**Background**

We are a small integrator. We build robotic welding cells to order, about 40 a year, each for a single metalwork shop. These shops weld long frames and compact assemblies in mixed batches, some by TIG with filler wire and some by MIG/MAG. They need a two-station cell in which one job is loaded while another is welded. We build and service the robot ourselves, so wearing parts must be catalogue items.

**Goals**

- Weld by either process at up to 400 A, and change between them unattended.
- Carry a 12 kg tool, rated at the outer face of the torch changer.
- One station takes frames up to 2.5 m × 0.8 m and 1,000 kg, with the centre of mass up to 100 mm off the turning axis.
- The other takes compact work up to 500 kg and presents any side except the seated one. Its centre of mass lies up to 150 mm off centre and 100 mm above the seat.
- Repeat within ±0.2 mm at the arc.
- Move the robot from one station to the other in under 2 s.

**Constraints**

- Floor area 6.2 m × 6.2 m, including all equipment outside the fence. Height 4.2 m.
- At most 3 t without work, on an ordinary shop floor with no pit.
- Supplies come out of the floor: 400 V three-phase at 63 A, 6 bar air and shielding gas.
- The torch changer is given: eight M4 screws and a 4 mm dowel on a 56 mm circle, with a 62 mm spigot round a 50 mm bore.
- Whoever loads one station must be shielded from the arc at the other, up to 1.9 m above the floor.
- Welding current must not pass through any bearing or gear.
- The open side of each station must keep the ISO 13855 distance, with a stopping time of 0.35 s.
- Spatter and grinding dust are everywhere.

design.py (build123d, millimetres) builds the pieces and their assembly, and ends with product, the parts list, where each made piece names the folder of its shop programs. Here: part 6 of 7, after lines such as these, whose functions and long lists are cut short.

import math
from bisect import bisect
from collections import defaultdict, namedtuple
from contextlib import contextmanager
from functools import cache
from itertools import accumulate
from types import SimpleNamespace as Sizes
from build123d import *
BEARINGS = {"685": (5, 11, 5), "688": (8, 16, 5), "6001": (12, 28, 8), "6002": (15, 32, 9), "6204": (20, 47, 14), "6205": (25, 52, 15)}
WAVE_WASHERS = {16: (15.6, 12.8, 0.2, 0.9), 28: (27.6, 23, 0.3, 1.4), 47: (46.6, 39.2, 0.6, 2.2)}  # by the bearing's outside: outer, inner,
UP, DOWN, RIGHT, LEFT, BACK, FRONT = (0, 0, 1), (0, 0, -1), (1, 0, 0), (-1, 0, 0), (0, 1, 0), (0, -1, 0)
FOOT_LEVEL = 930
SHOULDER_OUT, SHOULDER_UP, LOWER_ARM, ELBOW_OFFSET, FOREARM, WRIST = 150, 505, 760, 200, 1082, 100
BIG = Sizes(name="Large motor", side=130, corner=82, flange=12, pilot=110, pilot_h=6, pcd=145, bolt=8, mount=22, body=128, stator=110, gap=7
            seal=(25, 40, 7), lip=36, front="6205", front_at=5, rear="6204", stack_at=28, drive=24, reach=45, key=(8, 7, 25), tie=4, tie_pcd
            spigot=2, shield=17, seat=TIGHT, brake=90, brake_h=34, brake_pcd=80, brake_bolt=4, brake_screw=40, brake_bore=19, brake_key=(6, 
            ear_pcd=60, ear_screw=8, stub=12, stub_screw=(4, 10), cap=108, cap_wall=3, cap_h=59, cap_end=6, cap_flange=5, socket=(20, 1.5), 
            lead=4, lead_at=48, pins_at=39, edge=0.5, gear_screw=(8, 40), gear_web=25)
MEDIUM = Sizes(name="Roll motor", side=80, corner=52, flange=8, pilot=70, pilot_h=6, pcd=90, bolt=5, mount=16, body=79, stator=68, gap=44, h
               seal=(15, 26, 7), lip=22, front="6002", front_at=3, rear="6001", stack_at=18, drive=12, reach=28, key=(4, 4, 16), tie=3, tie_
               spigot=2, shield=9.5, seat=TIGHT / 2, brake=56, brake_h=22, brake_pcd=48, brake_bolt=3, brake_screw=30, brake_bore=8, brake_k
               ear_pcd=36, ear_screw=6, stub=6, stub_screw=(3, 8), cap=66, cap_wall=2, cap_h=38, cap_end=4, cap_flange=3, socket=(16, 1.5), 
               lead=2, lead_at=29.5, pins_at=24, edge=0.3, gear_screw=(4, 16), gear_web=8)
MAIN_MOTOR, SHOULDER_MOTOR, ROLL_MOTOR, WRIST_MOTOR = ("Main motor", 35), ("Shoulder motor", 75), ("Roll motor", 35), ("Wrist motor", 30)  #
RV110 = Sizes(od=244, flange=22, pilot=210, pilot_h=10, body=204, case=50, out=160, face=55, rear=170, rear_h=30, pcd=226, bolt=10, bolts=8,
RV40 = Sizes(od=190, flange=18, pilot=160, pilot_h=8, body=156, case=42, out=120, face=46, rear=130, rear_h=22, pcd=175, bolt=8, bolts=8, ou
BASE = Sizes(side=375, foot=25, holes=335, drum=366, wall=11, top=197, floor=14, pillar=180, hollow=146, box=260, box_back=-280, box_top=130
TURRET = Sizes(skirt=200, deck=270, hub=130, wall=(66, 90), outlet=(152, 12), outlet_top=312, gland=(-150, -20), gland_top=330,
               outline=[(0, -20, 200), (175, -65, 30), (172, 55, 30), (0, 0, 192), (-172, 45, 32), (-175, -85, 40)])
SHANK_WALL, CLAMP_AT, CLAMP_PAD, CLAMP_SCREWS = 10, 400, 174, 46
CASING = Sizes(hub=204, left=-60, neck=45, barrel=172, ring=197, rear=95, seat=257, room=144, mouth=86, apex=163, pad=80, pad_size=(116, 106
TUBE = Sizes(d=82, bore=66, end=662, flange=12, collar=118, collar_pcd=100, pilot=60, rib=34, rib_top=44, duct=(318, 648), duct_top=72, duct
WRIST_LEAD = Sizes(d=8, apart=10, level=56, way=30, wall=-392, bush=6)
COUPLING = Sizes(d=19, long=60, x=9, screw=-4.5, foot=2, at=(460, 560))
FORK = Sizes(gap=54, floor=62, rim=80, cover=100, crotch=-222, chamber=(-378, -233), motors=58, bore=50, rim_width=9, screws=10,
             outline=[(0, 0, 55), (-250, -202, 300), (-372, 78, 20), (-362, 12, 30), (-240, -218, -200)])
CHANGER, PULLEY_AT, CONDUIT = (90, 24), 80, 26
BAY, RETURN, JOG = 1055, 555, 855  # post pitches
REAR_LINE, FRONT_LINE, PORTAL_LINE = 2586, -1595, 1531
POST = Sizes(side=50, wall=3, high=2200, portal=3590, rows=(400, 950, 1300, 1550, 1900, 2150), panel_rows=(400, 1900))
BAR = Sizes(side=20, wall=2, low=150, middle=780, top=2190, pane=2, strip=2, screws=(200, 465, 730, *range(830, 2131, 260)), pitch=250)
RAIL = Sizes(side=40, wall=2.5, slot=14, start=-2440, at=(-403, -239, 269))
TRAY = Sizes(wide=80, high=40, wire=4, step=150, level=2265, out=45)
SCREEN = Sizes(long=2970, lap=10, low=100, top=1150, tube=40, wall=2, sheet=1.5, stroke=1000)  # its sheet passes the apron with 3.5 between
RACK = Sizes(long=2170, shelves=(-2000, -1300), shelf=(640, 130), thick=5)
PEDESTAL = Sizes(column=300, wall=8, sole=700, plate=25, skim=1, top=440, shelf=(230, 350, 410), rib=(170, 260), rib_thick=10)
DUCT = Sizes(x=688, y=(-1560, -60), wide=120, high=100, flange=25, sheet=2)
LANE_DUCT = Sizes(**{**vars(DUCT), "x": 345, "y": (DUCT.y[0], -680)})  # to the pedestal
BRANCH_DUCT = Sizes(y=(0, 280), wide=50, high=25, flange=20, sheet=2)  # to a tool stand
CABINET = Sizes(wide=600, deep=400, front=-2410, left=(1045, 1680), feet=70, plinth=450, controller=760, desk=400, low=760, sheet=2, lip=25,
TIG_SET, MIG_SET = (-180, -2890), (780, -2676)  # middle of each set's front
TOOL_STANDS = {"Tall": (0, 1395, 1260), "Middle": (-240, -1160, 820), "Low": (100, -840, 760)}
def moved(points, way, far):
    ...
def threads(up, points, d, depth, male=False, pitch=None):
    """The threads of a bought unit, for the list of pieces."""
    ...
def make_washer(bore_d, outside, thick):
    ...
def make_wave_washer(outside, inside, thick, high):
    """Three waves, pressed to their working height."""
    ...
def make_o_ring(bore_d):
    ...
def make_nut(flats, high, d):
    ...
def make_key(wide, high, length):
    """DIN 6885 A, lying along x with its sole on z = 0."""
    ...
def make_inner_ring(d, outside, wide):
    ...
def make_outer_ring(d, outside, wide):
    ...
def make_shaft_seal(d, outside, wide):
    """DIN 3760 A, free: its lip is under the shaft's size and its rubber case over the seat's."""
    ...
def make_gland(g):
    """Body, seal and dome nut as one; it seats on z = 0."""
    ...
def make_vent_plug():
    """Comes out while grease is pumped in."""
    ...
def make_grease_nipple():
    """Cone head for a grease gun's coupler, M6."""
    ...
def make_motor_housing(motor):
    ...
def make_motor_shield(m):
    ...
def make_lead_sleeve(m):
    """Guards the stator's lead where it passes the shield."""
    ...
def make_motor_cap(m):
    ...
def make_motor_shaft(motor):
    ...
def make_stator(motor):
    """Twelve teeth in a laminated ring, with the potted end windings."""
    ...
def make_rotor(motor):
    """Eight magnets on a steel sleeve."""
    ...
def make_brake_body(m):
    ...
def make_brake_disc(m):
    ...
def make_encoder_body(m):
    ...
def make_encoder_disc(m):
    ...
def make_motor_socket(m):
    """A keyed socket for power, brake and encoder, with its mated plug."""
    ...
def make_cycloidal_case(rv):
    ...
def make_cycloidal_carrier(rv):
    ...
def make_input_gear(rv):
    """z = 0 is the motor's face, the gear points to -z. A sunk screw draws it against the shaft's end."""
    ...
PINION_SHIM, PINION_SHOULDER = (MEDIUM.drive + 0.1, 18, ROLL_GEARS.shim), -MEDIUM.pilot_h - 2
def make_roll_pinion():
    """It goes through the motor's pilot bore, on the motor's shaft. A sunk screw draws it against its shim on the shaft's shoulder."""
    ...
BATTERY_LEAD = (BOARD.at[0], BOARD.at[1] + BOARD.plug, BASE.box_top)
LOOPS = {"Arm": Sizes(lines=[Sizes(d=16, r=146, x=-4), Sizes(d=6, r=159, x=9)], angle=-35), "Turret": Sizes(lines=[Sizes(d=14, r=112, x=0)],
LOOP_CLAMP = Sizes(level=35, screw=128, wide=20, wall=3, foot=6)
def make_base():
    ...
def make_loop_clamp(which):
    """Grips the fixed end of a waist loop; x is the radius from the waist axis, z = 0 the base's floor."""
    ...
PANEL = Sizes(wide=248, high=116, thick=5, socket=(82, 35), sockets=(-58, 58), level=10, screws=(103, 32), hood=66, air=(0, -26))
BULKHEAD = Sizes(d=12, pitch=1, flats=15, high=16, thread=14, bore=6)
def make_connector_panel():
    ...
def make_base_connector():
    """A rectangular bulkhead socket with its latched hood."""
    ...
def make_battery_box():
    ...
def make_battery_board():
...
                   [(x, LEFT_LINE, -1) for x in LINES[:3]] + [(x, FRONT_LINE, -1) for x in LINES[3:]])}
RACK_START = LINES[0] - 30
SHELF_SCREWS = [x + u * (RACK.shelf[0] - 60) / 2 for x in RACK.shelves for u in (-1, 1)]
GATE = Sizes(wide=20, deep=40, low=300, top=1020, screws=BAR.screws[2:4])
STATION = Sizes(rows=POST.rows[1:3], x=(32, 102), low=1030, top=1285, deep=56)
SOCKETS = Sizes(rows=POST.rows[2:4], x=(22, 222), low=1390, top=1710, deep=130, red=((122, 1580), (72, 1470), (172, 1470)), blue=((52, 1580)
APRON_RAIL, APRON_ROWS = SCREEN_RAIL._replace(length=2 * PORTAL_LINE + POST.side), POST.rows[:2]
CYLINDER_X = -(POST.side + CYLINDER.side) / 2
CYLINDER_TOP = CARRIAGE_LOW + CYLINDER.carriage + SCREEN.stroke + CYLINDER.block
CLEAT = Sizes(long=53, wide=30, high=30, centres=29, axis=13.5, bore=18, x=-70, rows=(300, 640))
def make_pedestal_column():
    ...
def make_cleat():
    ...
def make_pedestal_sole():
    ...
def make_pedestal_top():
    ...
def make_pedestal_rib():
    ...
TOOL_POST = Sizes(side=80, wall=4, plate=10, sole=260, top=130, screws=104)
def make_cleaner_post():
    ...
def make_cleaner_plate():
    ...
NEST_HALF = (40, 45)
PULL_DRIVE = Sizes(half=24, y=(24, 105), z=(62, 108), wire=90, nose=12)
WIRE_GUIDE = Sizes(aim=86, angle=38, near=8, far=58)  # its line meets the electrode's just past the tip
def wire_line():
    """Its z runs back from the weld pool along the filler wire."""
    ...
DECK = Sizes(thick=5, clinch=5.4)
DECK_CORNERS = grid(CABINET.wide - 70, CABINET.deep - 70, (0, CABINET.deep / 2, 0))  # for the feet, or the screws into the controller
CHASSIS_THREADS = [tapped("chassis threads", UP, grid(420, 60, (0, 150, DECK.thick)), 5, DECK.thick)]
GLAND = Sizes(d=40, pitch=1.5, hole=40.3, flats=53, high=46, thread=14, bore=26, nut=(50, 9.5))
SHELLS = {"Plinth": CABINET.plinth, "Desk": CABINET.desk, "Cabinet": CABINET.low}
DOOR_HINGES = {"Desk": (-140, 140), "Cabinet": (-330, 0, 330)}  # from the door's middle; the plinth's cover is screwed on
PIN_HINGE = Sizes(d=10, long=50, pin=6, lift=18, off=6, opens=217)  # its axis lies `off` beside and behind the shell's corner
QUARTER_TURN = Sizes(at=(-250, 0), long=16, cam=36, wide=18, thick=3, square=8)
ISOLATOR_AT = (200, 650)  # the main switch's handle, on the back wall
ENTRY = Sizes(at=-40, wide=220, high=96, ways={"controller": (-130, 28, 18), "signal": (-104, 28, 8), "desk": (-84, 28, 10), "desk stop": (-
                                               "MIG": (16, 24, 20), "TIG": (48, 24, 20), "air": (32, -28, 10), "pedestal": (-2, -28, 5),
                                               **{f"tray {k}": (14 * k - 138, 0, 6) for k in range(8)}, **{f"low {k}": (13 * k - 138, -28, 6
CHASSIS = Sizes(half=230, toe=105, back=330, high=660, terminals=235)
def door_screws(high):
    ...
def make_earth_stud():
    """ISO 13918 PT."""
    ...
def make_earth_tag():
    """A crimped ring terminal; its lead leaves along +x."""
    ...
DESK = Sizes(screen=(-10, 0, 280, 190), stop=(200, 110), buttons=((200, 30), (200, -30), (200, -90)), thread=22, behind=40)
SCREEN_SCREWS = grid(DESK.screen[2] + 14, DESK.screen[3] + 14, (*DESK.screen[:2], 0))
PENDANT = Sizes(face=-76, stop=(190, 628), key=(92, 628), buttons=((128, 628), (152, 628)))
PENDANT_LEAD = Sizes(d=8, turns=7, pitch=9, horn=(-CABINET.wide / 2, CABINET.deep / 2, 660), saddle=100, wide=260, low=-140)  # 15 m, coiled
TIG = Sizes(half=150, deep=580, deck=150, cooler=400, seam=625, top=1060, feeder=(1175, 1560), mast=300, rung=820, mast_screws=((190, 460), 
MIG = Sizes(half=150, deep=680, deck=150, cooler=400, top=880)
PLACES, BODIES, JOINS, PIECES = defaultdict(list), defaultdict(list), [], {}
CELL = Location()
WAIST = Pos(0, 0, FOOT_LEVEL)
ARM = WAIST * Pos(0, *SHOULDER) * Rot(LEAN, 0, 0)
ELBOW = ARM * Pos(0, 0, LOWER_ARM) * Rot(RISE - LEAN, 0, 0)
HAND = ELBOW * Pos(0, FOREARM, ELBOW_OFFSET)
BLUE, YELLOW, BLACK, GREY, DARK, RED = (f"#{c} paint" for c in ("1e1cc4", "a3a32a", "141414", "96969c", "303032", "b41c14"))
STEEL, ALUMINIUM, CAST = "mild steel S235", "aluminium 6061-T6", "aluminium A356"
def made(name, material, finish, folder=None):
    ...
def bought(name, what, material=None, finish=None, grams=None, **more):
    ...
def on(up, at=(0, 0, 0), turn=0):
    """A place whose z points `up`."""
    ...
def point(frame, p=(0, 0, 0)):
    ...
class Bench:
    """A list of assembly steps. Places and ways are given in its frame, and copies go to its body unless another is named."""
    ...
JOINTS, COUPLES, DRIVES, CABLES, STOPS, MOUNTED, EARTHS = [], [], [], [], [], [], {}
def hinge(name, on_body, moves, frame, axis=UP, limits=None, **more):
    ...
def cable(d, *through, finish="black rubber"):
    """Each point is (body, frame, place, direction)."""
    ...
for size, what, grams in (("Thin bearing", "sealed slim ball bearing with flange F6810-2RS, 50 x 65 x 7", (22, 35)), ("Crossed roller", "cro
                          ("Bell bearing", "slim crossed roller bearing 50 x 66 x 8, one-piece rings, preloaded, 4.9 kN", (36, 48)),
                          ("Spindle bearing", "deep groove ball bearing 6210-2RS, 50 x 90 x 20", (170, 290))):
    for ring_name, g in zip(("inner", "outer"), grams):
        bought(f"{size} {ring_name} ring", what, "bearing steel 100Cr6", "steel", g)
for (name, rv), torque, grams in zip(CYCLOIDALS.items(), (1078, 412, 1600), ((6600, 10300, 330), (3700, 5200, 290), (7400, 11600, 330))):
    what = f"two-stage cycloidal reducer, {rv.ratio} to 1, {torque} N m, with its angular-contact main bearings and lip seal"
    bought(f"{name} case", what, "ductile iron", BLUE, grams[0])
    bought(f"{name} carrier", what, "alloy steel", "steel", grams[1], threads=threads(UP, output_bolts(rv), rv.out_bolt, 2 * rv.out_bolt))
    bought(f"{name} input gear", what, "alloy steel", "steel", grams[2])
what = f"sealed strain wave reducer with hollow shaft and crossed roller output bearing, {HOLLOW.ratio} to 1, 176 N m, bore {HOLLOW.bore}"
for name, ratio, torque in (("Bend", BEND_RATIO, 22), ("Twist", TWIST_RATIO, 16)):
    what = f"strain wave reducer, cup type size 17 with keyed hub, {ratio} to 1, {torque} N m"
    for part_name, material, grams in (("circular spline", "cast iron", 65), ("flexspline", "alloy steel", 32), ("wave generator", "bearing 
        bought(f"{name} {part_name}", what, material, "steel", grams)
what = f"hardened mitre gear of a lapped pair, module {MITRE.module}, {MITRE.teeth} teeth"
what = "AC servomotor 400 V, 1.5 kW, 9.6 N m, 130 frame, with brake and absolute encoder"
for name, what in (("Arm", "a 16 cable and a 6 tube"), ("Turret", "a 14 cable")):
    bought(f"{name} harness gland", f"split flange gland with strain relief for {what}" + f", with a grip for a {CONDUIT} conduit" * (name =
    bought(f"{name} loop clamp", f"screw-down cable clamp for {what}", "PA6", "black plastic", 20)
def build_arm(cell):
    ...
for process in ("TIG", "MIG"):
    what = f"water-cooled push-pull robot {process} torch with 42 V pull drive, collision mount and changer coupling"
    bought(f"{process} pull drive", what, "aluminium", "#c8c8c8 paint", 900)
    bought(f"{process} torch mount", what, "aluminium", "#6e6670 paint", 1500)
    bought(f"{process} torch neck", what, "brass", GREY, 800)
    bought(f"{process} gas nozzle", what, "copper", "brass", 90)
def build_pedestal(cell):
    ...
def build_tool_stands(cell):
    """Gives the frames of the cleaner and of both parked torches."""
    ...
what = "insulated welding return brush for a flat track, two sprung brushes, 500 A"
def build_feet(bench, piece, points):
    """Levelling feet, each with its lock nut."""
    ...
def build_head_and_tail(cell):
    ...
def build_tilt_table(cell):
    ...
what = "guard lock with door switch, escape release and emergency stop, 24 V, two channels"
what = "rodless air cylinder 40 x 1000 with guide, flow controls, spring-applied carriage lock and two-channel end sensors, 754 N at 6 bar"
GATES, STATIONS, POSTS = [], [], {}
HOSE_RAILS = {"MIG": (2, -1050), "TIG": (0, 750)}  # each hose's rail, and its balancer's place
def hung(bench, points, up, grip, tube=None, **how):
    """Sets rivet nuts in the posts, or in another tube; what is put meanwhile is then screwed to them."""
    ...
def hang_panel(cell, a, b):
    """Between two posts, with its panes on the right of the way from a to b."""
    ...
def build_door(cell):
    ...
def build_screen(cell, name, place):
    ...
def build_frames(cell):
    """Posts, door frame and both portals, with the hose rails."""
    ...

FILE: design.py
def build_fence(cell):
    x, rear, front, left = LINES, REAR_LINE, FRONT_LINE, LEFT_LINE
    runs = [[(x[0], left + RETURN), (x[0], left), (x[1], left), (x[2], left), *((k, front) for k in x[2:]), (x[5], front + RETURN)],
            [(x[5], rear - RETURN), (x[5], rear), (x[4], rear), (x[3], rear)], [(x[2], rear), (x[1], rear), (x[0], rear), (x[0], rear - RETURN)],
            [(x[3], PORTAL_LINE), (x[3], rear)], [(x[2], rear), (x[2], PORTAL_LINE)]]  # beside the lane the panes face the bays, so that the frames back them
    panels = [[hang_panel(cell, a, b) for a, b in zip(run, run[1:])] for run in runs]
    for panel, side in ((panels[0][0], 1), (panels[0][-1], -1), (panels[1][0], 1), (panels[2][-1], -1)):
        gate = panel.at(Pos(side * (PANELS["Narrow"] - BAR.side) / 2, BAR.side / 2, 0))
        gate.put("Light gate", way=BACK)
        gate.screws([(0, GATE.deep, z) for z in GATE.screws], BACK, SHEET_SCREW, 50, kind="Tapping")
        GATES.append(gate.frame)
    build_screen(cell, "right screen", Pos(x[3], 0, 0))
    build_screen(cell, "left screen", Pos(x[2], 0, 0) * Rot(0, 0, 180))
    (tall_x, tall_y, _), (middle_x, middle_y, _), off = TOOL_STANDS["Tall"], TOOL_STANDS["Middle"], (TOOL_POST.sole + BRANCH_DUCT.y[1]) / 2 + 5
    ducts = [("Floor duct", Pos(DUCT.x, sum(DUCT.y) / 2, 0)), ("Lane duct", Pos(LANE_DUCT.x, sum(LANE_DUCT.y) / 2, 0)),
             ("Branch duct", on(UP, (tall_x + off, tall_y, 0), 90)), ("Branch duct", Pos(middle_x, middle_y - off, 0))]
    MOUNTED.extend(cell.put(piece, place) for piece, place in ducts)
    build_door(cell)
    for which, (_, holders) in TRAYS.items():
        with hung(cell, [(u, v + side * POST.side / 2, POST.rows[-1]) for u, v, side in holders], (0, holders[0][2], 0), 3):
            cell.put(f"{which.capitalize()} tray", travel=150)
    y, z = left - POST.side, POST.rows[1]
    with hung(cell, [(u, left - POST.side / 2, z) for u in x[:3]], FRONT, POST.wall, aside=(0, -POST.side, 0)):
        rack = cell.put("Rack bar", on(RIGHT, (RACK_START, y, z)), FRONT, 10)
    with hung(cell, [(u, y, z + POST.side / 2) for u in SHELF_SCREWS], UP, RACK.thick, rack):
        cell.step([cell.copy("Rack shelf", Pos(u, y, z + POST.side / 2)) for u in RACK.shelves], UP, 10)
    for side, piece, u, v in ((1, "Right button box", x[5], front), (-1, "Left button box", x[0], left)):
        station, middle = cell.at(Pos(u + side * POST.side / 2, v, 0) * Rot(0, 0, 90 * side)), Pos(side * sum(STATION.x) / 2, 0, 0)
        with hung(station, [(0, 0, z) for z in STATION.rows], FRONT, 3):
            station.step([station.copy(piece), station.copy("Stop housing", middle), station.copy("Stop button", middle * on(FRONT, (0, -STATION.deep, STATION.top - 35)))], FRONT, 10)
        STATIONS.append(station.frame * middle)
    box = cell.at(Pos(x[4], front - POST.side / 2, 0))
    with hung(box, [(0, 0, z) for z in SOCKETS.rows], FRONT, 3):
        box.step([box.copy("Socket box"), *(box.copy(piece, on(FRONT, (u, -SOCKETS.deep, z))) for piece, spots in (("Three-phase socket", SOCKETS.red), ("Single-phase socket", SOCKETS.blue)) for u, z in spots)], FRONT, 10)


# ---------------------------------------------------------------- cabinets and welding sets
for name in SHELLS:
    made(f"{name} shell", "steel DC01", "#242424 paint")
    made(f"{name} door", "steel DC01", "#8c8c8c paint")
made("Cabinet sill", "steel DC01", "#242424 paint")
for name in DOOR_HINGES:
    bought(f"{name} door seal", f"self-adhesive foam strip 10 x 3 for the {name.lower()}'s door", "EPDM foam rubber", "black rubber", flexible=True)
for name in ("Hinge pin half", "Hinge socket half"):
    bought(name, f"weld-on pin hinge {PIN_HINGE.d} x {PIN_HINGE.long}", STEEL, "#242424 paint")
bought("Entry plate", f"snap-in membrane cable entry plate {ENTRY.wide} x {ENTRY.high}, IP54", "rubber EPDM", "black rubber")
for name in ("Cabinet deck", "Chassis deck", "Cabinet lid"):
    made(name, STEEL, "#242424 paint")
bought("Clinch nut", "CLINCH M4")
what = "nylon screw gland with lock nut, entry M40 x 1.5, for a 26 cable"
bought("Cable gland", what, "PA6", "black plastic", 80, threads=threads(UP, [(0, 0, 0)], GLAND.d, GLAND.thread, True, GLAND.pitch))
bought("Gland nut", what, "PA6", "black plastic", 10, threads=threads(DOWN, [(0, 0, 0)], GLAND.d, GLAND.nut[1], pitch=GLAND.pitch))
bought("Switchgear", "cell switchgear 400 V 63 A: main switch with extended shaft, breakers, residual-current device, terminals, earth bar with a stray-current monitor, 24 V 10 A supply, "
       "safety controller, two-channel dump valve and valve terminal", "steel", "grey plastic", 20000)
what = ("robot controller 400 V 8 kVA: nine servo channels with safe torque off, fan, safety unit with zone and speed monitoring, main switch, "
        "and teach pendant with emergency stop, enabling switch and mode key")
bought("Controller", what, "steel", "#242424 paint", 90000, threads=threads(DOWN, DECK_CORNERS, 12, 18) + threads(UP, moved(DECK_CORNERS, UP, CABINET.controller), 12, 18))
for name, material, finish, grams in (("Controller door", "steel", "#8c8c8c paint", 9000), ("Main switch", "steel", DARK, 500), ("Hour meter", "steel", DARK, 200), ("Pendant socket", "steel", DARK, 200),
                                      ("Pendant hook", "steel", BLACK, 300), ("Pendant", "PC", "#909090 plastic", 950), ("Pendant screen", "PC", "white plastic", 40),
                                      ("Pendant stop button", "PC", "red plastic", 30), ("Mode key", "PC", "black plastic", 20), ("Enabling switch", "PC", "black plastic", 20), ("Lead horn", "PC", "black plastic", 150)):
    bought(name, what, material, finish, grams)
for name, finish, grams in (("Touch panel", "#9ea0b0 plastic", 2200), ("Touch glass", "#2c3038 plastic", 100)):
    bought(name, "touch screen terminal 12 inch, 24 V", "PC", finish, grams, threads=threads(DOWN, SCREEN_SCREWS, 4, 7) * (name == "Touch panel"))
neck = threads(UP, [(0, 0, 0)], DESK.thread, 14, True, 1)
bought("Push button", "push button 22 mm, 24 V", "PC", "black plastic", 50, threads=neck)
for name, finish in (("Desk stop body", "yellow plastic"), ("Desk stop button", "red plastic")):
    bought(name, "emergency stop 22 mm with yellow collar, 2 NC", "PC", finish, 40, threads=neck * (name == "Desk stop body"))
for name, finish in (("Isolator plate", "yellow plastic"), ("Isolator knob", "red plastic")):
    bought(name, "padlockable rotary handle with shaft for a 63 A main switch, 22 mm fixing", "PC", finish, 60, threads=neck * (name == "Isolator plate"))
bought("Lock housing", "quarter-turn cabinet lock, M22 x 1", "zinc", BLACK, threads=neck)
bought("Lock insert", "quarter-turn cabinet lock, M22 x 1", "zinc", BLACK, threads=threads(DOWN, [(0, 0, -QUARTER_TURN.long - QUARTER_TURN.thick)], 5, 12))
bought("Lock cam", "cranked cam for a quarter-turn lock", "steel", "zinc steel")
bought("Button nut", "lock nut M22 x 1 for a panel device", "PA6", "black plastic", threads=threads(DOWN, [(0, 0, 0)], DESK.thread, 6, pitch=1))
what = "TIG welding set 400 V 400 A with cooler, push-pull filler feeder and trolley"
for name, finish, grams in (("TIG trolley", "#2c2e32 paint", 32000), ("TIG source", RED, 72000), ("TIG panel", "#b4b4b4 plastic", 600), ("Cold wire feeder", "#981c14 paint", 16000), ("Feeder panel", "#4c4c54 plastic", 400)):
    bought(name, what, "PC" if "plastic" in finish else "steel", finish, grams)
what = "MIG/MAG welding set 400 V 400 A with cooler, push-pull feeder and floor console"
for name, finish, grams in (("MIG console", "#2c2e32 paint", 14000), ("MIG source", RED, 48000), ("MIG side", "#2c2e32 paint", 1500), ("MIG panel", "#c4c4cc plastic", 600), ("Feeder tray", "#3c4046 paint", 4000),
                            ("Wire spool", "#d2a03c paint", 15000), ("Wire feeder", RED, 12000)):
    bought(name, what, "PC" if "plastic" in finish else "steel", finish, grams)


def build_cabinet(cell, name, place, deck_piece="Cabinet deck", lid_piece="Cabinet lid"):
    """The welded box, still open at the front, on its feet unless it is the desk."""
    box, high, c = cell.aside(place), SHELLS[name], CABINET
    deck, front = box.put(deck_piece), box.at(on(FRONT, (0, 0, high / 2)))
    shell = box.put(f"{name} shell", on(FRONT, (0, 0, high / 2)), travel=10, weld=deck)
    if name == "Plinth":
        front.step([front.copy("Clinch nut", on(DOWN, p), press=shell) for p in moved(door_screws(high), DOWN, c.sheet)], path=[(0, 0, -5), (0, high, 0)])
    lid = box.put(lid_piece, Pos(0, 0, high - DECK.thick), travel=10, weld=shell)
    if name in DOOR_HINGES:
        front.step([front.copy("Cabinet sill", Pos(0, y * ((high - c.sill) / 2 - DECK.thick), -c.sheet), weld=[shell, to]) for y, to in ((-1, deck), (1, lid))], UP, 10)
        front.step([front.copy("Hinge pin half", hinge_place(y), weld=shell) for y in DOOR_HINGES[name]], RIGHT, 10)
    if name != "Desk":
        build_feet(box, "Cabinet foot", DECK_CORNERS)
        for p in moved(DECK_CORNERS, UP, DECK.thick):
            box.put("Nut M12", Pos(p), path=[(0, 0, c.sill + 5), (-p.X / 2, -c.deep, 0)])
    back = box.at(on(BACK, (0, c.deep, DECK.thick + c.way_at)))
    if name == "Desk":
        back.put(f"Grommet {c.way}", travel=10, snap=shell)
    if name == "Cabinet":
        back.put("Entry plate", travel=10, snap=shell)
        back.step([back.copy("Cable gland", Pos(x, 0, 0)) for x in c.glands], UP, 20)
        back.step([back.copy("Gland nut", on(DOWN, (x, 0, -c.sheet))) for x in c.glands], DOWN, c.deep)
        switch = box.at(on(BACK, (ISOLATOR_AT[0], c.deep, ISOLATOR_AT[1])))
        switch.step([switch.copy("Isolator plate"), switch.copy("Isolator knob", Pos(0, 0, 8))], UP, 80)
        switch.put("Button nut", on(DOWN, (0, 0, -c.sheet)), DOWN, c.deep)
        box.earth("cabinet", Pos(-255, 90, DECK.thick) * Rot(0, 0, 90), deck, (-120, -30, 40))
        box.put("Switchgear", path=[(0, 0, c.sill + 5), (0, -c.deep, 0)])
        box.screws(CHASSIS_THREADS[0].points, UP, 5, 12, DECK.thick, aside=(0, -200, 60))
    cell.fit(box)
    return Sizes(bench=cell.at(place), name=name, shell=shell)


def hinge_place(y):
    """At the right edge of a cabinet's front."""
    return on(BACK, (CABINET.wide / 2 + PIN_HINGE.off, y, -PIN_HINGE.off))


def hang_door(cabinet):
    """A sealed door on lift-off hinges, with its lock. It opens until the hinges' webs meet the cabinet's side. Gives its body and the frame of its outer face."""
    name, c, q, opens = cabinet.name, CABINET, QUARTER_TURN, PIN_HINGE.opens
    front, body, key = cabinet.bench.at(on(FRONT, (0, 0, SHELLS[name] / 2))), f"{name.lower()} door", f"{name.lower()} lock"
    door = front.aside(Pos(0, 0, c.seal), body)
    sheet, face = door.put(f"{name} door"), door.at(Pos(0, 0, c.sheet))
    sockets = door.step([door.copy("Hinge socket half", Pos(0, 0, -c.seal) * hinge_place(y), weld=sheet) for y in DOOR_HINGES[name]], RIGHT, 10)
    seal = door.put(f"{name} door seal", Pos(0, 0, -c.foam), DOWN, 10, glue=sheet)
    lock = face.at(Pos(*q.at, 0))
    housing = lock.step([lock.copy("Lock housing"), lock.copy("Lock insert", body=key)], UP, 25)[0]
    lock.put("Button nut", on(DOWN, (0, 0, -c.sheet)), DOWN, 25)
    cam = lock.put("Lock cam", way=DOWN, travel=10, body=key)
    lock.screws([(0, 0, -q.long - 0.2)], DOWN, 5, 10, q.thick, key, kind="Button")
    if name == "Cabinet":
        door.earth("door", on(DOWN, (200, -200, 0), -90), sheet)
    else:
        face.step([face.copy("Touch panel"), face.copy("Touch glass", Pos(0, 0, 8))], UP, 50)
        door.screws(SCREEN_SCREWS, DOWN, 4, 8)
        face.step([face.copy("Push button", Pos(*p, 0)) for p in DESK.buttons], UP, 45)
        face.step([face.copy("Desk stop body", Pos(*DESK.stop, 0)), face.copy("Desk stop button", Pos(*DESK.stop, 12))], UP, 45)
        door.step([door.copy("Button nut", on(DOWN, (*p, 0))) for p in (DESK.stop, *DESK.buttons)], DOWN, 45)
    front.fit(door, path=[(0, PIN_HINGE.lift + 2, 0), (c.lip / 2 + 2, 0, 0), (0, 0, 60)])
    hinge(key, body, key, lock.frame, UP, [0, 90])
    hinge(body, "cell", body, front.frame * hinge_place(0), UP, [0, opens], after={key: 90}, lifts_off=True)
    STOPS.extend([*({"joint": key, "at": at, "between": [cam, housing]} for at in (0, 90)),
                  {"joint": body, "at": 0, "between": [seal, cabinet.shell]}, {"joint": body, "at": opens, "between": [sockets[0], cabinet.shell]}])
    return body, face.frame


def build_equipment(cell):
    c = CABINET
    tall, low = (Pos(x + c.wide / 2, c.front, c.feet) for x in c.left)
    low_door = hang_door(build_cabinet(cell, "Cabinet", low, "Chassis deck"))
    plinth = build_cabinet(cell, "Plinth", tall, lid_piece="Cabinet deck").bench
    unit = plinth.at(Pos(0, 0, c.plinth))
    unit.step([*map(unit.copy, ("Controller", "Controller door", "Main switch", "Hour meter", "Pendant socket", "Pendant hook", "Pendant", "Pendant screen", "Enabling switch")),
               *(unit.copy(name, on(FRONT, (x, PENDANT.face, z))) for name, (x, z) in (("Pendant stop button", PENDANT.stop), ("Mode key", PENDANT.key))), unit.copy("Lead horn", on(LEFT, PENDANT_LEAD.horn))])
    desk = build_cabinet(cell, "Desk", tall * Pos(0, 0, c.plinth + c.controller))
    for p in DECK_CORNERS:  # the controller is screwed between plinth and desk
        unit.screws([p], DOWN, 12, 20, DECK.thick, aside=(-p.X / 2, -c.deep, 0))
        desk.bench.screws([p], UP, 12, 20, DECK.thick, aside=(-p.X / 2, -c.deep, 0), sunk=c.sill)
    cover = plinth.at(on(FRONT, (0, 0, c.plinth / 2)))
    cover.put("Plinth door")
    cover.screws(door_screws(c.plinth), UP, 4, 8, c.sheet, kind="Button")
    desk_door = hang_door(desk)
    tig, mig = cell.at(Pos(*TIG_SET, 0)), cell.at(Pos(*MIG_SET, 0))
    # The TIG set stands on its braked wheels; the MIG set's console is anchored.
    tig.step([tig.copy("TIG trolley"), tig.copy("TIG source"), tig.copy("TIG panel", on(FRONT, (0, 0, TIG.top - 130))), tig.copy("Cold wire feeder"), tig.copy("Feeder panel", on(FRONT, (0, 0, sum(TIG.feeder) / 2)))])
    MOUNTED.append(mig.step([mig.copy("MIG console"), mig.copy("MIG source"), mig.copy("MIG side", Pos(MIG.half - 3, 0, 0)), mig.copy("MIG side", Pos(3 - MIG.half, MIG.deep, 0) * Rot(0, 0, 180)),
                             mig.copy("MIG panel", Location(Plane(origin=(0, 5, MIG.top - 85), x_dir=RIGHT, z_dir=(0, -170, 80)))), mig.copy("Feeder tray"), mig.copy("Wire spool"), mig.copy("Wire feeder")])[0])
    return Sizes(low=low_door, desk=desk_door, controller=unit.frame)


cell = Bench()
build_pedestal(cell)
arm = build_arm(cell)
tools = build_tool_stands(cell)
station = build_head_and_tail(cell)
table = build_tilt_table(cell)
build_frames(cell)
build_fence(cell)
cabinets = build_equipment(cell)


# ================================================================ cables
# Supply: 400 V three-phase 63 A comes out of the floor to the main switch, whose padlockable handle is outside the low cabinet.
#   The switchgear feeds the controller (16 A), each welding set (32 A), the socket box (32 A) and the 24 V 10 A rail.
#   Its earth bar has a lead to the studs on the cabinet's deck and door, the pedestal and the fence; each supply cable has an earth core.
# Controller: a 560 V link feeds nine servo channels; its own 24 V 10 A rail lifts the brakes, and 5 V 2 A feeds the encoders.
#   Channels 1 to 3 (15, 30 and 15 A peak): waist, shoulder and elbow motors. Channels 4 to 6 (7, 4 and 4 A peak): roll, bend and twist motors.
#   Channels 7 to 9 (15 A peak): headstock, tilt and table motors. Each channel has its brake output, its encoder input and its safe torque off.
#   Each motor has one hybrid lead for power, brake and encoder. The turret harness serves axes 1 and 2, the arm harness axes 3 to 6 and the changer's lock sensor.
#   The battery board's 3.6 V goes to both base connectors, and in a pair of each harness to all six encoders. A signal lead goes to each welding set and to the switchgear.
# 24 V rail: touch screen, desk buttons, safety controller, guard lock, two light gates, the torch nests' sensors and the screens' end sensors.
# Air at 6 bar comes out of the floor through the dump valve to the valve terminal. A twin line goes to each cylinder, a line with its signal cores to cleaner and cutter,
#   and a line to the bulkhead in the arm's base, and from there through the conduit and the hollow wrist to the changer's swivel.
# Stop circuit, in two channels to the safety controller: the five stop buttons (both bays, desk, rear door, pendant) drop the link's two contactors, the brakes' 24 V,
#   the welding sets' enable, the valves' 24 V and the dump valve, in every mode. Without air the screens' carriages lock, reamer and cutter stop, and the changer stays locked.
#   The pendant's stop, enabling switch and mode key each have two channels in its lead to the safety unit, which passes them on in the signal lead to the switchgear.
# Play: an open guard lock acts as a stop button. Teach, with the key out: lock and gates are bypassed, the start buttons, the arc and the screens' valves are dead,
#   and the drives have torque only while the enabling switch is held in its middle position, at a monitored 250 mm/s at most. Play needs a reset from outside.
# Each bay is a zone. Its light gate is muted only while its screen's end sensors say "up", the safety unit holds the arm out of that bay, and its positioner's channels
#   are in safe torque off with their brakes on; the arm welds on in the other bay. Otherwise a broken gate acts as a stop button.
#   The safety unit keeps arm and torch 200 inside the fence and 850 back from each gate. Within 1760 of a gate (1600 mm/s x 0.35 s + 1200 for reaching over, ISO 13855)
#   it holds them and the rims of the positioners to 250 mm/s. The gates are too low to give that distance to the work itself.
#   A screen's valve has its 24 V only while its bay's gate is clear and has been reset at that bay's button box.
# Welding, 400 A: a hose package takes current, gas, water and wire (and the seam sensor's lead) from each feeder along a rail to its torch
#   It leaves the rail over the arm with 3.6 m or more free, which reaches the far corner of either bay; a balancer holds up the slack. Gas comes out of the floor.
#   Each set drives its torch's pull drive (42 V, 2 A, with its encoder) in step with its feeder, through a control lead in the hose package.
#   The current returns from the insulated table or faceplate through an insulated brush and its lead to the sets, whose return terminals are linked.
#   The monitor on the earth bar drops both sets' enable if more than 5 A strays into an earth lead.
def run(body, frame, *points):
    """Points of one body as (place, direction)."""
    return [(body, frame, p, tuple(Vector(way).normalized())) for p, way in points]


def round_pillar(body, r, turn_way, *points):
    """Points (angle, height) of a run round the base's pillar."""
    return run(body, WAIST, *((tuple(Vector(r, 0, z).rotate(Axis.Z, a)), tuple(Vector(0, turn_way, 0).rotate(Axis.Z, a))) for a, z in points))


def rolling_loop(r, turn_way, angle, low, high):
    """The U-turn between the base's run and the turret's."""
    tip = Vector(r, 0, (low + high) / 2).rotate(Axis.Z, angle + turn_way * math.degrees((high - low) / 2 / r))
    return [*round_pillar("cell", r, turn_way, (angle, low)), *run("turret", WAIST, (tuple(tip), UP)), *round_pillar("turret", r, -turn_way, (angle, high))]


def laid(points, radius):
    """A fixed run through corners, with a bend at each."""
    points = [Vector(p) for p, q in zip(points, [*points[1:], None]) if q is None or math.dist(p, q) > 1]
    ways = [(b - a).normalized() for a, b in zip(points, points[1:])]
    room = [(b - a).length * (0.48 if 0 < k < len(ways) - 1 else 0.9) for k, (a, b) in enumerate(zip(points, points[1:]))]
    bends = [s for p, u, v, *fits in zip(points[1:], ways, ways[1:], room, room[1:]) for s in ((p - u * min(radius, *fits), u), (p + v * min(radius, *fits), v))]
    return run("cell", CELL, *((tuple(p), tuple(way)) for p, way in [(points[0], ways[0]), *bends, (points[-1], ways[-1])]))


def square(start, axes, *values):
    """Corners of a run that moves along one axis at a time, to each value in turn."""
    points = [tuple(start)]
    for axis, value in zip(axes, values):
        points.append(tuple(value if a == axis else v for a, v in zip("xyz", points[-1])))
    return points


def wire(d, points, finish="black"):
    cable(d, *laid(points, 4 * d), finish=f"{finish} rubber")


def wire_arm():
    inside, (left, right), level = BASE.box_back - PANEL.thick + 14, PANEL.sockets, BASE.window_at + PANEL.level
    out, gland, air = TURRET.outlet, TURRET.gland, BASE.window_at + PANEL.air[1]
    # Both harnesses and the air line lie in rolling loops round the pillar, each from its clamp on the base's floor to its gland in the deck.
    (harness, tube), (feed,), low, (arm_clamp, turret_clamp) = LOOPS["Arm"].lines, LOOPS["Turret"].lines, LOOP_CLAMP.level, (loop.angle for loop in LOOPS.values())
    mouth, split = TURRET.outlet_top + DECK_GLAND.high, TURRET.gland_top + DECK_GLAND.high + 8
    for line, start, finish in ((harness, (right, level), "black"), (tube, (0, air), "blue")):
        cable(line.d, *run("cell", WAIST, *(((start[0], y, start[1]), BACK) for y in (inside, -200))),
              *round_pillar("cell", line.r, 1, *[(-70, low + 2)] * (line is tube), (arm_clamp - 5, low), (arm_clamp + 5, low), (10, low), (55, low)),
              *rolling_loop(line.r, 1, 100, low, 160), *round_pillar("turret", line.r, -1, (55, 160)),
              *run("turret", WAIST, *(((out[0] + line.x, out[1], z), UP) for z in (245, mouth - DECK_GLAND.grip))), finish=f"{finish} rubber")
    cable(feed.d, *run("cell", WAIST, ((left, inside, level), BACK), ((left, -170, level), BACK)), *round_pillar("cell", feed.r, -1, (turret_clamp + 7, low), (turret_clamp - 7, low), (155, low), (115, low)),
          *rolling_loop(feed.r, -1, 70, low, 140), *round_pillar("turret", feed.r, 1, (125, 140)), *run("turret", WAIST, ((*gland, 235), UP), ((*gland, split), UP)))
    cable(11, *run("turret", WAIST, ((gland[0], gland[1] - 6, split), UP), ((gland[0], gland[1] - 4, 385), UP)), arm.waist.plug)
    cable(11, *run("turret", WAIST, ((gland[0], gland[1] + 6, split), UP), ((gland[0] - 20, gland[1] + 15, 440), UP)), arm.shoulder.plug)
    # The conduit stands out in two bows, which are its slack for the shoulder's and the elbow's whole ranges.
    lane, (x, y, z), (u, v, w) = CLAMP_PAD + CLAMP_HIGH / 2, HOOD_INLET, HOOD_OUTLET
    cable(CONDUIT, *run("turret", WAIST, ((*out, mouth - DECK_GLAND.grip), UP), ((*out, mouth), UP), ((out[0] + 6, out[1] - 2, mouth + 32), (0.4, -0.13, 1))),
          *run("lower arm", ARM, ((lane + 130, -235, 40), (0, -0.2, 1)), ((lane, 0, CLAMP_AT - 30), UP), ((lane, 0, CLAMP_AT + 30), UP), ((lane + 140, 205, 600), (0.1, 0.3, 1))),
          *run("casing", ELBOW, ((x, y, z - CONDUIT_GLAND.high), UP), ((x, y, z + 14), UP)))
    snout = lambda a, b: (((x + a, y + b, z + 14), UP), ((x + a, y + b, z + 30), UP))
    through = lambda a, b: (((u + 12 + a, v + 17, w - 12 + b), (-0.5, -0.7, 0.5)), ((u + a, v - 4, w + b), FRONT))
    cable(5, *run("casing", ELBOW, *snout(6, 5)), arm.roll.plug)
    cable(8, *run("casing", ELBOW, *snout(-3, -6), *through(0, -7), ((u - 60, 25, 155), (-1, -0.5, -0.4)), ((0, 5, 135), LEFT), ((-130, 0, 132), LEFT)), arm.elbow.plug)
    hole, lead, roof = TUBE.lead_hole - FOREARM, WRIST_LEAD, WRIST_LEAD.level
    ends = {1: [((29, -362, roof), RIGHT), ((54, -363, roof), RIGHT), ((78, -344, 62), (0, 1, 0.3))],
            -1: [((-29, -362, roof), LEFT), ((-58, -364, 62), (-1, 0, 0.3)), ((-82, -338, 79), (0, 1, 0.15)), ((-81, -290, 79), BACK)]}
    for side, motor, at in ((1, arm.bend, COUPLING.at[0]), (-1, arm.twist, COUPLING.at[1])):  # they twist freely along the roll axis
        pair, posts = side * lead.apart / 2, [((13 * side, y - FOREARM, roof), BACK) for y in TUBE.duct_screws]
        (plug, socket), before = (((side * COUPLING.x, at - FOREARM + k * COUPLING.long / 2, roof), BACK) for k in (-1, 1)), bisect(TUBE.duct_screws, at)
        cable(lead.d, *run("casing", ELBOW, *snout(7 * side, 1 - 4 * side), *through(6 * side - 2, 0), ((u - 45 + 5 * side, 20 - 5 * side, w + 14), (-1, -0.4, 0)),
                           ((45, 8 - 5 * side, ELBOW_OFFSET + 10), LEFT), ((-pair, CASING.cap, ELBOW_OFFSET + 14), BACK), ((0, CASING.apex, ELBOW_OFFSET + 10 + pair), BACK)),
              *run("forearm", HAND, ((pair, hole - 45, 16), BACK), ((pair, hole - 3, 38), (0, 1, 0.9)), *posts[:before], plug))
        cable(lead.d, *run("forearm", HAND, socket, *posts[before:], *(((pair, y, roof), BACK) for y in (TUBE.duct[1] - FOREARM - 6, lead.wall + lead.bush)), *ends[side]), motor.plug)
    # The changer's air and lock sensor: a bow between the cheeks is the bend's slack, and the swivel takes the twist.
    cable(6, *run("casing", ELBOW, *snout(0, 3), *through(0, 6), ((u - 45, 20, w + 4), (-1, -0.4, 0)), ((45, 8, ELBOW_OFFSET - 6), LEFT), ((0, CASING.cap, ELBOW_OFFSET - 6), BACK)),
          *run("forearm", HAND, ((0, hole - 40, -6), BACK), ((0, FORK.crotch, 0), BACK), ((0, -150, -30), BACK), ((0, -45, 55), BACK)),
          *run("wrist", HAND, ((0, 0, 0), DOWN), ((0, 0, CHANGER_SWIVEL[1] - WRIST), DOWN)), finish="blue rubber")
    x, y, z = BATTERY_LEAD
    for side, finish in ((-1, "red rubber"), (1, "black rubber")):  # two leads are crimped in each of the plug's contacts
        u = x + 1.25 * side
        cable(1.4, *run("cell", WAIST, ((u, y, z + 17), UP), ((u, y + 8.5, z + 17), DOWN), ((u, y + 8.5, z + 9), DOWN), ((u, y, z - 6), DOWN), ((u, y, z - 22), DOWN),
                        ((left + 20 + 2 * side, inside, level + 8), FRONT)), finish=finish)
        cable(1.4, *run("cell", WAIST, ((u, y - 1.5, z + 17), UP), ((u, y + 10, z + 18), DOWN), ((u, y + 10, z + 9), DOWN), ((u, y + 1.5, z - 6), DOWN), ((u, y + 1.5, z - 22), DOWN),
                        ((0, y + 2 * side, level + 18), RIGHT), ((right - 20 + 2 * side, inside, level + 8), FRONT)), finish=finish)


CABINET_BACK, TRUNK = CABINET.front + CABINET.deep, FRONT_LINE - 160
TALL_X, LOW_X = (x + CABINET.wide / 2 for x in CABINET.left)
WAY_LEVEL, OUTLET_LEVEL = CABINET.feet + DECK.thick + CABINET.way_at, CABINET.feet + CABINET.plinth + 90
SET_BACKS = {"MIG": (MIG_SET[0], MIG_SET[1] + MIG.deep), "TIG": (TIG_SET[0], TIG_SET[1] + TIG.deep + TIG.mast - 70)}


def terminal(x, z):
    return LOW_X + x, CABINET.front + CHASSIS.terminals, WAY_LEVEL + z


def from_switchgear(way, axes, *values, then=(), finish="grey"):
    """A lead from its terminal, out through its way in the entry plate, and on."""
    x, z, d = ENTRY.ways[way]
    cable(d, *laid(square(terminal(x, z), "y" + axes, *values), 4 * d), *then, finish=f"{finish} rubber")


def from_controller(k, d, axes, *values):
    """Out of its back, down to the floor, and on."""
    return square((TALL_X - 240 + 40 * k, CABINET_BACK, OUTLET_LEVEL), "yz" + axes, TRUNK - 22 * k, d / 2, *values)


def off(end, far):
    """The point of a lead `far` before its end."""
    body, frame, p, way = end
    return body, frame, tuple(Vector(p) - Vector(way) * far), way


def wire_drives():
    face, plug, level, loop = -PEDESTAL.column / 2 - CLEAT.axis, BASE.box_back - PANEL.thick - PANEL.hood, FOOT_LEVEL + BASE.window_at + PANEL.level, 90
    for k, socket in enumerate(reversed(PANEL.sockets)):  # through the lane's duct, over the sole, up the column, and in a loop into the base
        x, low = CLEAT.x + (0.5 - k) * CLEAT.centres, PEDESTAL.plate + 15
        rise = [((x, -PEDESTAL.sole / 2, low), BACK), ((x, face - loop, low), BACK), ((x, face, low + loop), UP), ((x, face, level - 3 * loop), UP), ((x, face - loop, level - 2 * loop), FRONT),
                (((x + socket) / 2, plug - 20 - loop, level - loop), UP), ((socket, plug - 20, level), BACK), ((socket, plug, level), BACK)]
        cable(CLEAT.bore, *laid(from_controller(k, CLEAT.bore, "xyxy", LANE_DUCT.x - 20 - 22 * k, -560 - 22 * k, x, -460), 72), *run("cell", CELL, *rise))
    for k, end in enumerate((table.tilt, table.table), 2):  # the table's lead hangs in a loop that follows the whole tilt
        lane = DUCT.x - 95 + 30 * k
        rise = [((lane + 80, 0, 200), (1, 0, 1.5))] if k == 2 else [((lane, 380, 60), (0.3, 1, 0.4)), ((1080, 520, 330), (1, 0, 0.6))]
        cable(14, *laid(from_controller(k, 14, "xy", lane, DUCT.y[1] + 20), 56), *run("cell", CELL, *rise), off(end, 60), end)
    x, y, z = point(*station.plug[1:3])
    wire(14, [*from_controller(4, 14, "x", x + 400), *square((x + 200, y, 7), "xz", x, z)])


def wire_pendant():
    """Its lead reaches both bays, and the lane through the rear door."""
    p = PENDANT_LEAD
    (x, y, z), r = p.horn, (p.saddle + p.d) / 2 + 1
    loop = [(y - p.wide / 2, p.low + 220, UP), (y - r, z + 10, (0, 0.2, 1)), (y, z + r, BACK), (y + r, z + 10, (0, 0.2, -1)), (y + p.wide / 2, p.low + 220, DOWN), (y, p.low, FRONT)]
    coil = [((x - p.pitch * (1 + p.turns - k / len(loop)), v, w), way) for k, (v, w, way) in enumerate(loop * p.turns)]
    cable(p.d, *run("cell", cabinets.controller, ((140, -51, 310), DOWN), ((140, -85, 110), DOWN), ((40, -50, 12), LEFT), ((x, -50, 12), LEFT), ((coil[0][0][0], 20, 20), BACK), *coil,
                    ((x - p.pitch, -5, -10), FRONT), ((x + 40, -38, 0), RIGHT), ((40, -38, 0), RIGHT), ((100, -68, 75), UP), ((100, -26, 120), BACK)))


def wire_supply():
    back, (mains, feed), (door, face) = CABINET_BACK, CABINET.glands, cabinets.low
    wire(GLAND.bore, square(terminal(mains, 0), "yz", back + 170, 0))
    wire(GLAND.bore, square(terminal(feed, 0), "yz", FRONT_LINE - 130, SOCKETS.low))
    from_switchgear("air", "z", back + 55, 0, finish="blue")
    from_switchgear("controller", "zxy", back + 130, OUTLET_LEVEL, TALL_X + 230, back, finish="black")
    from_switchgear("signal", "zxy", back + 50, OUTLET_LEVEL, TALL_X + 270, back)
    tag = lambda name, body="cell": run(body, EARTHS[name], ((30, 0, 0), LEFT), ((0, 0, 0), LEFT))
    x, y, z = point(EARTHS["cabinet"])
    cable(5, *laid(square((LOW_X - CHASSIS.half, CABINET.front + 328, 180), "xyzy", x, y + 90, z, y + 40), 20), *tag("cabinet"), finish="green rubber")
    cable(5, *run("cell", CELL, ((LOW_X + CHASSIS.half - 20, CABINET.front + 290, 300), RIGHT), ((LOW_X + 265, CABINET.front + 200, 420), (0, -1, 1))), *run(door, face, ((225, -20, -40), FRONT)), *tag("door", door), finish="green rubber")
    x, y, z = point(EARTHS["fence"])
    from_switchgear("fence", "zxyz", back + 200, 90, x, y, z - 40, then=tag("fence"), finish="green")
    x, y, z = point(EARTHS["pedestal"])
    from_switchgear("pedestal", "zxyxyzyz", TRUNK + 20, 2.5, LANE_DUCT.x + 45, -480, x, -380, 36, y, z - 40, then=tag("pedestal"), finish="green")

def wire_controls():
    """Sensor, stop and air lines lie in the two trays, on the right apron's lower rail, or in a floor duct; on the posts and panels they are held by ties, which are left off"""
    tray, over, stop, gate = TRAY.level + TRAY.wire + 3, BAR.top + 4, (0, -20, STATION.top), (0, GATE.deep / 2, GATE.top)
    cylinder = lambda side, y, port=0: (side * (LINES[3] + CYLINDER_X + port), y * PORTAL_LINE, CYLINDER_TOP)
    ends = [point(GATES[0], gate), point(STATIONS[1], stop), point(GATES[1], gate), point(STATIONS[0], stop), *(cylinder(side, -1, port) for side in (-1, 1) for port in (-8, 8))]
    for k, (u, v, w) in enumerate(ends):  # up the post behind the cabinet, and along the front tray
        jog = (LINES[2] + 7 * k, LEFT_LINE - TRAY.out - 7 * k) * (u < LINES[1])
        from_switchgear(f"tray {k}", "xz" + "xy" * bool(jog) + "xyz", FRONT_LINE - 80 + 6 * k + 4.5 * (k > 5), LINES[4] - 45, tray, *jog, u, v, w, finish="blue" if k in (4, 6) else "grey")
    # The rest follow the front panels' lower rail, and go under it.
    low = lambda k, axes, *values, finish="grey": from_switchgear(f"low {k}", "x" + axes, FRONT_LINE - 92 + 6.5 * k, *values, finish=finish)
    (tall_x, tall_y, tall), (middle_x, middle_y, middle), (low_x, low_y, cutter) = TOOL_STANDS.values()
    sole, post, column, lane = TOOL_POST.plate + 3, TOOL_POST.side / 2 + 5, -PEDESTAL.column / 2 - 4, LANE_DUCT.x
    low(0, "zyzy", middle_x, sole, middle_y - post - 14, middle + 30, middle_y - NEST_HALF[1])
    inlet = (0, BASE.box_back - PANEL.thick - BULKHEAD.high, FOOT_LEVEL + BASE.window_at + PANEL.air[1])
    low(1, "zyxyzyzyxzy", lane + 5, 3, -530, -32, -380, 42, column, 850, inlet[1] - 50, inlet[0], inlet[2], inlet[1], finish="blue")
    low(2, "zyxyz", lane + 15, sole, LANE_DUCT.y[1] + 40, low_x, low_y + post + 14, cutter + 80, finish="blue")
    u, v, w = point(tools.cleaner, (50, 20, 60))
    low(3, "zyxyzyzxyxzx", lane + 25, 3, -505, 130, -380, 42, column, FOOT_LEVEL - 35, 260, v, u + 45, w, u, finish="blue")
    apron = lambda k, axes, *values, **how: low(k, "yzy" + axes, LINES[3] + 31.5 + 6.2 * (k - 4), -PORTAL_LINE - 50, APRON_ROWS[0] + SCREEN.tube / 2 + 3, *values, **how)
    behind, rear = PORTAL_LINE + 42, REAR_LINE + TRAY.out
    u, v, w = cylinder(1, 1)
    apron(4, "zxyz", behind, over + 25, u, v, w, finish="blue")
    apron(5, "zxyxz", behind + 7, over, LINES[3] - 7, REAR_LINE - 45, LINES[3] - 70, POST.rows[2] + 180)
    for k, (u, v, w) in enumerate((cylinder(-1, 1), point(GATES[3], gate), point(GATES[2], gate)), 6):  # over the panel, and along the rear tray
        apron(k, "zxyzyxyzyz", behind + 7 * (k - 4), over, LINES[3] - 6.5 * (k - 4), REAR_LINE - 60, tray, rear + 7 * (k - 7), u, REAR_LINE - 60, over + 25 * (k == 6), v, w, finish="blue" if k == 6 else "grey")
    apron(9, "zxyxzx", behind + 60, sole, LINES[3] + 130, tall_y, tall_x + post + 24, tall + 30, tall_x + NEST_HALF[0])
    # The touch panel's inputs read the desk's buttons; the stop button has a lead of its own to the safety controller. Both loop round to the door at its hinges.
    (u, v, wide, _), top, (door, face) = DESK.screen, WAY_LEVEL + CABINET.plinth + CABINET.controller, cabinets.desk
    for way, lane, end in (("desk", -3.5, (u, v, -45)), ("desk stop", 5.5, (*DESK.stop, -DESK.behind))):
        loop = [*run("cell", CELL, ((TALL_X + 230 + 2 * lane, CABINET.front + 130, top + 20), (0, -1, 0.5))), *run(door, face, ((250, end[1] - 10, -95), (-0.6, 0.6, 0)), (end, UP))]
        from_switchgear(way, "zxzy", CABINET_BACK + 75, 950 + 2 * lane, TALL_X + lane, top, CABINET_BACK - 60, then=loop)
    for p in DESK.buttons:
        cable(4, *run(door, face, ((*p, -DESK.behind), DOWN), ((u + wide / 2 - 30, 0.7 * p[1], -45), UP)), finish="grey rubber")


def wire_welding():
    lane, post, level = FRONT_LINE - 130, LINES[3] - POST.side / 2 - 14, POST.portal - HOSE.drop
    feeders = {"MIG": ((MIG_SET[0], MIG_SET[1] + MIG.deep - 40, MIG.top + 170), 1, [((0, 160, -200), DOWN), ((-20, -450, -560), FRONT)], FRONT),
               "TIG": ((TIG_SET[0], TIG_SET[1] + TIG.deep + 20, TIG.feeder[1] - 160), -1, [((-20, 350, -640), BACK)], BACK)}  # outlet, portal post, the slack's bight, and the way past the balancer
    for k, (name, (x, y)) in enumerate(SET_BACKS.items()):
        from_switchgear(name, "zxzy", CABINET_BACK + 90 + 22 * k, 10, x + 100, 330, y, finish="black")
        wire(8, from_controller(5 + k, 8, "xzy", x + 50, 700, y), "grey")
        wire(8, square((x - 100, y, 700), "yz", CABINET_BACK + 55, 0))
        (start, side, bight, way), torch, rail = feeders[name], tools.torches[name], RAIL.at[HOSE_RAILS[name][0]]
        drum = Vector(rail, HOSE_RAILS[name][1], POST.portal) + Vector(HOSE.drum_at)
        fixed = [*square(start, "yxz", lane, side * (post - 60), POST.high + 140), *square((side * post, -PORTAL_LINE - 100, POST.high + 400), "z", level - 330),
                 *square((rail, -PORTAL_LINE - 100, level - 150), "zy", level, HOSE.hangers[-1] + 15)]
        cable(HOSE.d, *laid(fixed, 4 * HOSE.d), *run("cell", Pos(rail, 0, level), *bight), *run("cell", CELL, (tuple(drum + Vector(DOWN) * 250), way)),
              *run("cell", torch, ((-200, 0, 1100), DOWN), ((-200, 0, 220), DOWN), ((-30, 0, 80), RIGHT)), finish="#c8c8cc rubber")
        cable(2, *run("cell", CELL, *((tuple(drum + Vector(DOWN) * far), DOWN) for far in (HOSE.drum / 2, 250 - HOSE.d / 2))), finish="steel")
    # From its pull drive a short liner takes the TIG wire over the neck to its guide, and the MIG wire into the neck.
    nose, (tig_torch, mig_torch) = ((0, PULL_DRIVE.y[1] + PULL_DRIVE.nose, PULL_DRIVE.wire), BACK), tools.torches.values()
    cable(6, *run("cell", tig_torch, nose, ((0, 290, 130), BACK)), *run("cell", tig_torch * wire_line(), ((0, 0, WIRE_GUIDE.far), DOWN)))
    cable(6, *run("cell", mig_torch, nose, ((0, 208, PULL_DRIVE.wire), BACK)))
    # Each return is a 70 mm2 lead; the table's follows its motor's lead through the floor duct and the same loop.
    (mig, mig_y), (tig, tig_y), lane = *SET_BACKS.values(), DUCT.x + 30
    cable(16, *laid(square((mig - 62, mig_y, 250), "yzy", CABINET_BACK + 330, 26, DUCT.y[1] + 20), 64), *run("cell", CELL, ((lane, 360, 80), (0.3, 1, 0.4)), ((1080, 490, 380), (1, 0, 0.6))), off(table.brush, 60), table.brush)
    x, y, z = point(*station.brush[1:3])
    wire(16, square((tig - 50, tig_y, 250), "yzxyzx", CABINET_BACK + 80, 8, x - 330, y, z, x))
    wire(16, square((mig - 10, mig_y, 450), "yxy", CABINET_BACK + 180, tig - 10, tig_y))


for wiring in (wire_arm, wire_drives, wire_pendant, wire_supply, wire_controls, wire_welding):
    wiring()


def copies(piece, shape):
    return [place * shape for place in PLACES[piece]]


if __name__ == "__main__":
    assembly = Compound(children=[
        *copies("Pedestal sole", make_pedestal_sole()),  # Pedestal sole
        *copies("Pedestal column", make_pedestal_column()),  # Pedestal column
        *copies("Pedestal rib", make_pedestal_rib()),  # Pedestal rib
        *copies("Pedestal top", make_pedestal_top()),  # Pedestal top
        *copies("Cleaner post", make_cleaner_post()),  # Cleaner post
        *copies("Cleaner plate", make_cleaner_plate()),  # Cleaner plate
        *copies("Earth stud", make_earth_stud()),  # Earth stud
        *copies("Earth tag", make_earth_tag()),  # Earth tag
        *copies("Nut M6", make_nut(10, 5.2, 6)),  # Nut M6
        *copies("Cable cleat", make_cleat()),  # Cable cleat
        *copies("Turret", make_turret()),  # Turret
        *copies("Large cycloidal case", make_cycloidal_case(RV110)),  # Large cycloidal case
        *copies("Large cycloidal carrier", make_cycloidal_carrier(RV110)),  # Large cycloidal carrier
        *copies("O-ring 207", make_o_ring(207)),  # O-ring 207
        *copies("O-ring 44", make_o_ring(44)),  # O-ring 44
        *copies("Base", make_base()),  # Base
        *copies("Connector panel", make_connector_panel()),  # Connector panel
        *copies("Base connector", make_base_connector()),  # Base connector
        *copies("Air bulkhead", make_gland(BULKHEAD)),  # Air bulkhead
        *copies("Board post", make_board_post()),  # Board post
        *copies("Battery board", make_battery_board()),  # Battery board
        *copies("Battery box", make_battery_box()),  # Battery box
        *copies("Main motor housing", make_motor_housing(MAIN_MOTOR)),  # Main motor housing
        *copies("Main motor stator", make_stator(MAIN_MOTOR)),  # Main motor stator
        *copies("Large motor seal", make_shaft_seal(*BIG.seal)),  # Large motor seal
        *copies("Main motor shaft", make_motor_shaft(MAIN_MOTOR)),  # Main motor shaft
        *copies("Main motor rotor", make_rotor(MAIN_MOTOR)),  # Main motor rotor
        *copies("Bearing 6205 inner ring", make_inner_ring(*BEARINGS["6205"])),  # Bearing 6205 inner ring
        *copies("Bearing 6205 outer ring", make_outer_ring(*BEARINGS["6205"])),  # Bearing 6205 outer ring
        *copies("Bearing 6204 inner ring", make_inner_ring(*BEARINGS["6204"])),  # Bearing 6204 inner ring
        *copies("Bearing 6204 outer ring", make_outer_ring(*BEARINGS["6204"])),  # Bearing 6204 outer ring
        *copies("Large motor shield", make_motor_shield(BIG)),  # Large motor shield
        *copies("Large motor spring", make_wave_washer(*WAVE_WASHERS[47])),  # Large motor spring
        *copies("Large motor sleeve", make_lead_sleeve(BIG)),  # Large motor sleeve
        *copies("Key 8x7x25", make_key(8, 7, 25)),  # Key 8x7x25
        *copies("Key 6x6x14", make_key(6, 6, 14)),  # Key 6x6x14
        *copies("Large motor brake", make_brake_body(BIG)),  # Large motor brake
        *copies("Large motor brake disc", make_brake_disc(BIG)),  # Large motor brake disc
        *copies("Large motor encoder", make_encoder_body(BIG)),  # Large motor encoder
        *copies("Large motor encoder disc", make_encoder_disc(BIG)),  # Large motor encoder disc
        *copies("Large motor cap", make_motor_cap(BIG)),  # Large motor cap
        *copies("Large motor socket", make_motor_socket(BIG)),  # Large motor socket
        *copies("O-ring 107", make_o_ring(107)),  # O-ring 107
        *copies("Large cycloidal input gear", make_input_gear(RV110)),  # Large cycloidal input gear
        *copies("Grease nipple", make_grease_nipple()),  # Grease nipple
        *copies("Vent plug", make_vent_plug()),  # Vent plug
        *copies("Arm harness gland", make_deck_gland("Arm")),  # Arm harness gland
        *copies("Turret harness gland", make_deck_gland("Turret")),  # Turret harness gland
        *copies("Arm loop clamp", make_loop_clamp("Arm")),  # Arm loop clamp
        *copies("Turret loop clamp", make_loop_clamp("Turret")),  # Turret loop clamp
        *copies("Shoulder motor housing", make_motor_housing(SHOULDER_MOTOR)),  # Shoulder motor housing
        *copies("Shoulder motor stator", make_stator(SHOULDER_MOTOR)),  # Shoulder motor stator
        *copies("Shoulder motor shaft", make_motor_shaft(SHOULDER_MOTOR)),  # Shoulder motor shaft
        *copies("Shoulder motor rotor", make_rotor(SHOULDER_MOTOR)),  # Shoulder motor rotor
        *copies("Lower arm", make_lower_arm()),  # Lower arm
        *copies("Core plug", make_core_plug()),  # Core plug
        *copies("Conduit clamp", make_conduit_clamp()),  # Conduit clamp
        *copies("Elbow casing", make_casing()),  # Elbow casing
        *copies("Small cycloidal case", make_cycloidal_case(RV40)),  # Small cycloidal case
        *copies("Small cycloidal carrier", make_cycloidal_carrier(RV40)),  # Small cycloidal carrier
        *copies("O-ring 157", make_o_ring(157)),  # O-ring 157
        *copies("Small cycloidal input gear", make_input_gear(RV40)),  # Small cycloidal input gear
        *copies("Roll motor housing", make_motor_housing(ROLL_MOTOR)),  # Roll motor housing
        *copies("Roll motor stator", make_stator(ROLL_MOTOR)),  # Roll motor stator
        *copies("Roll motor seal", make_shaft_seal(*MEDIUM.seal)),  # Roll motor seal
        *copies("Roll motor shaft", make_motor_shaft(ROLL_MOTOR)),  # Roll motor shaft
        *copies("Roll motor rotor", make_rotor(ROLL_MOTOR)),  # Roll motor rotor
        *copies("Bearing 6002 inner ring", make_inner_ring(*BEARINGS["6002"])),  # Bearing 6002 inner ring
        *copies("Bearing 6002 outer ring", make_outer_ring(*BEARINGS["6002"])),  # Bearing 6002 outer ring
        *copies("Bearing 6001 inner ring", make_inner_ring(*BEARINGS["6001"])),  # Bearing 6001 inner ring
        *copies("Bearing 6001 outer ring", make_outer_ring(*BEARINGS["6001"])),  # Bearing 6001 outer ring
        *copies("Roll motor spring", make_wave_washer(*WAVE_WASHERS[28])),  # Roll motor spring
        *copies("Roll motor shield", make_motor_shield(MEDIUM)),  # Roll motor shield
        *copies("Roll motor sleeve", make_lead_sleeve(MEDIUM)),  # Roll motor sleeve
        *copies("Key 4x4x16", make_key(4, 4, 16)),  # Key 4x4x16
        *copies("Roll motor brake", make_brake_body(MEDIUM)),  # Roll motor brake
        *copies("Roll motor brake disc", make_brake_disc(MEDIUM)),  # Roll motor brake disc
        *copies("Roll motor encoder", make_encoder_body(MEDIUM)),  # Roll motor encoder
        *copies("Roll motor encoder disc", make_encoder_disc(MEDIUM)),  # Roll motor encoder disc
        *copies("Roll motor cap", make_motor_cap(MEDIUM)),  # Roll motor cap
        *copies("Roll motor socket", make_motor_socket(MEDIUM)),  # Roll motor socket
        *copies("O-ring 67", make_o_ring(67)),  # O-ring 67
        *copies("Roll pinion", make_roll_pinion()),  # Roll pinion
        *copies("Roll pinion shim", make_washer(*PINION_SHIM)),  # Roll pinion shim
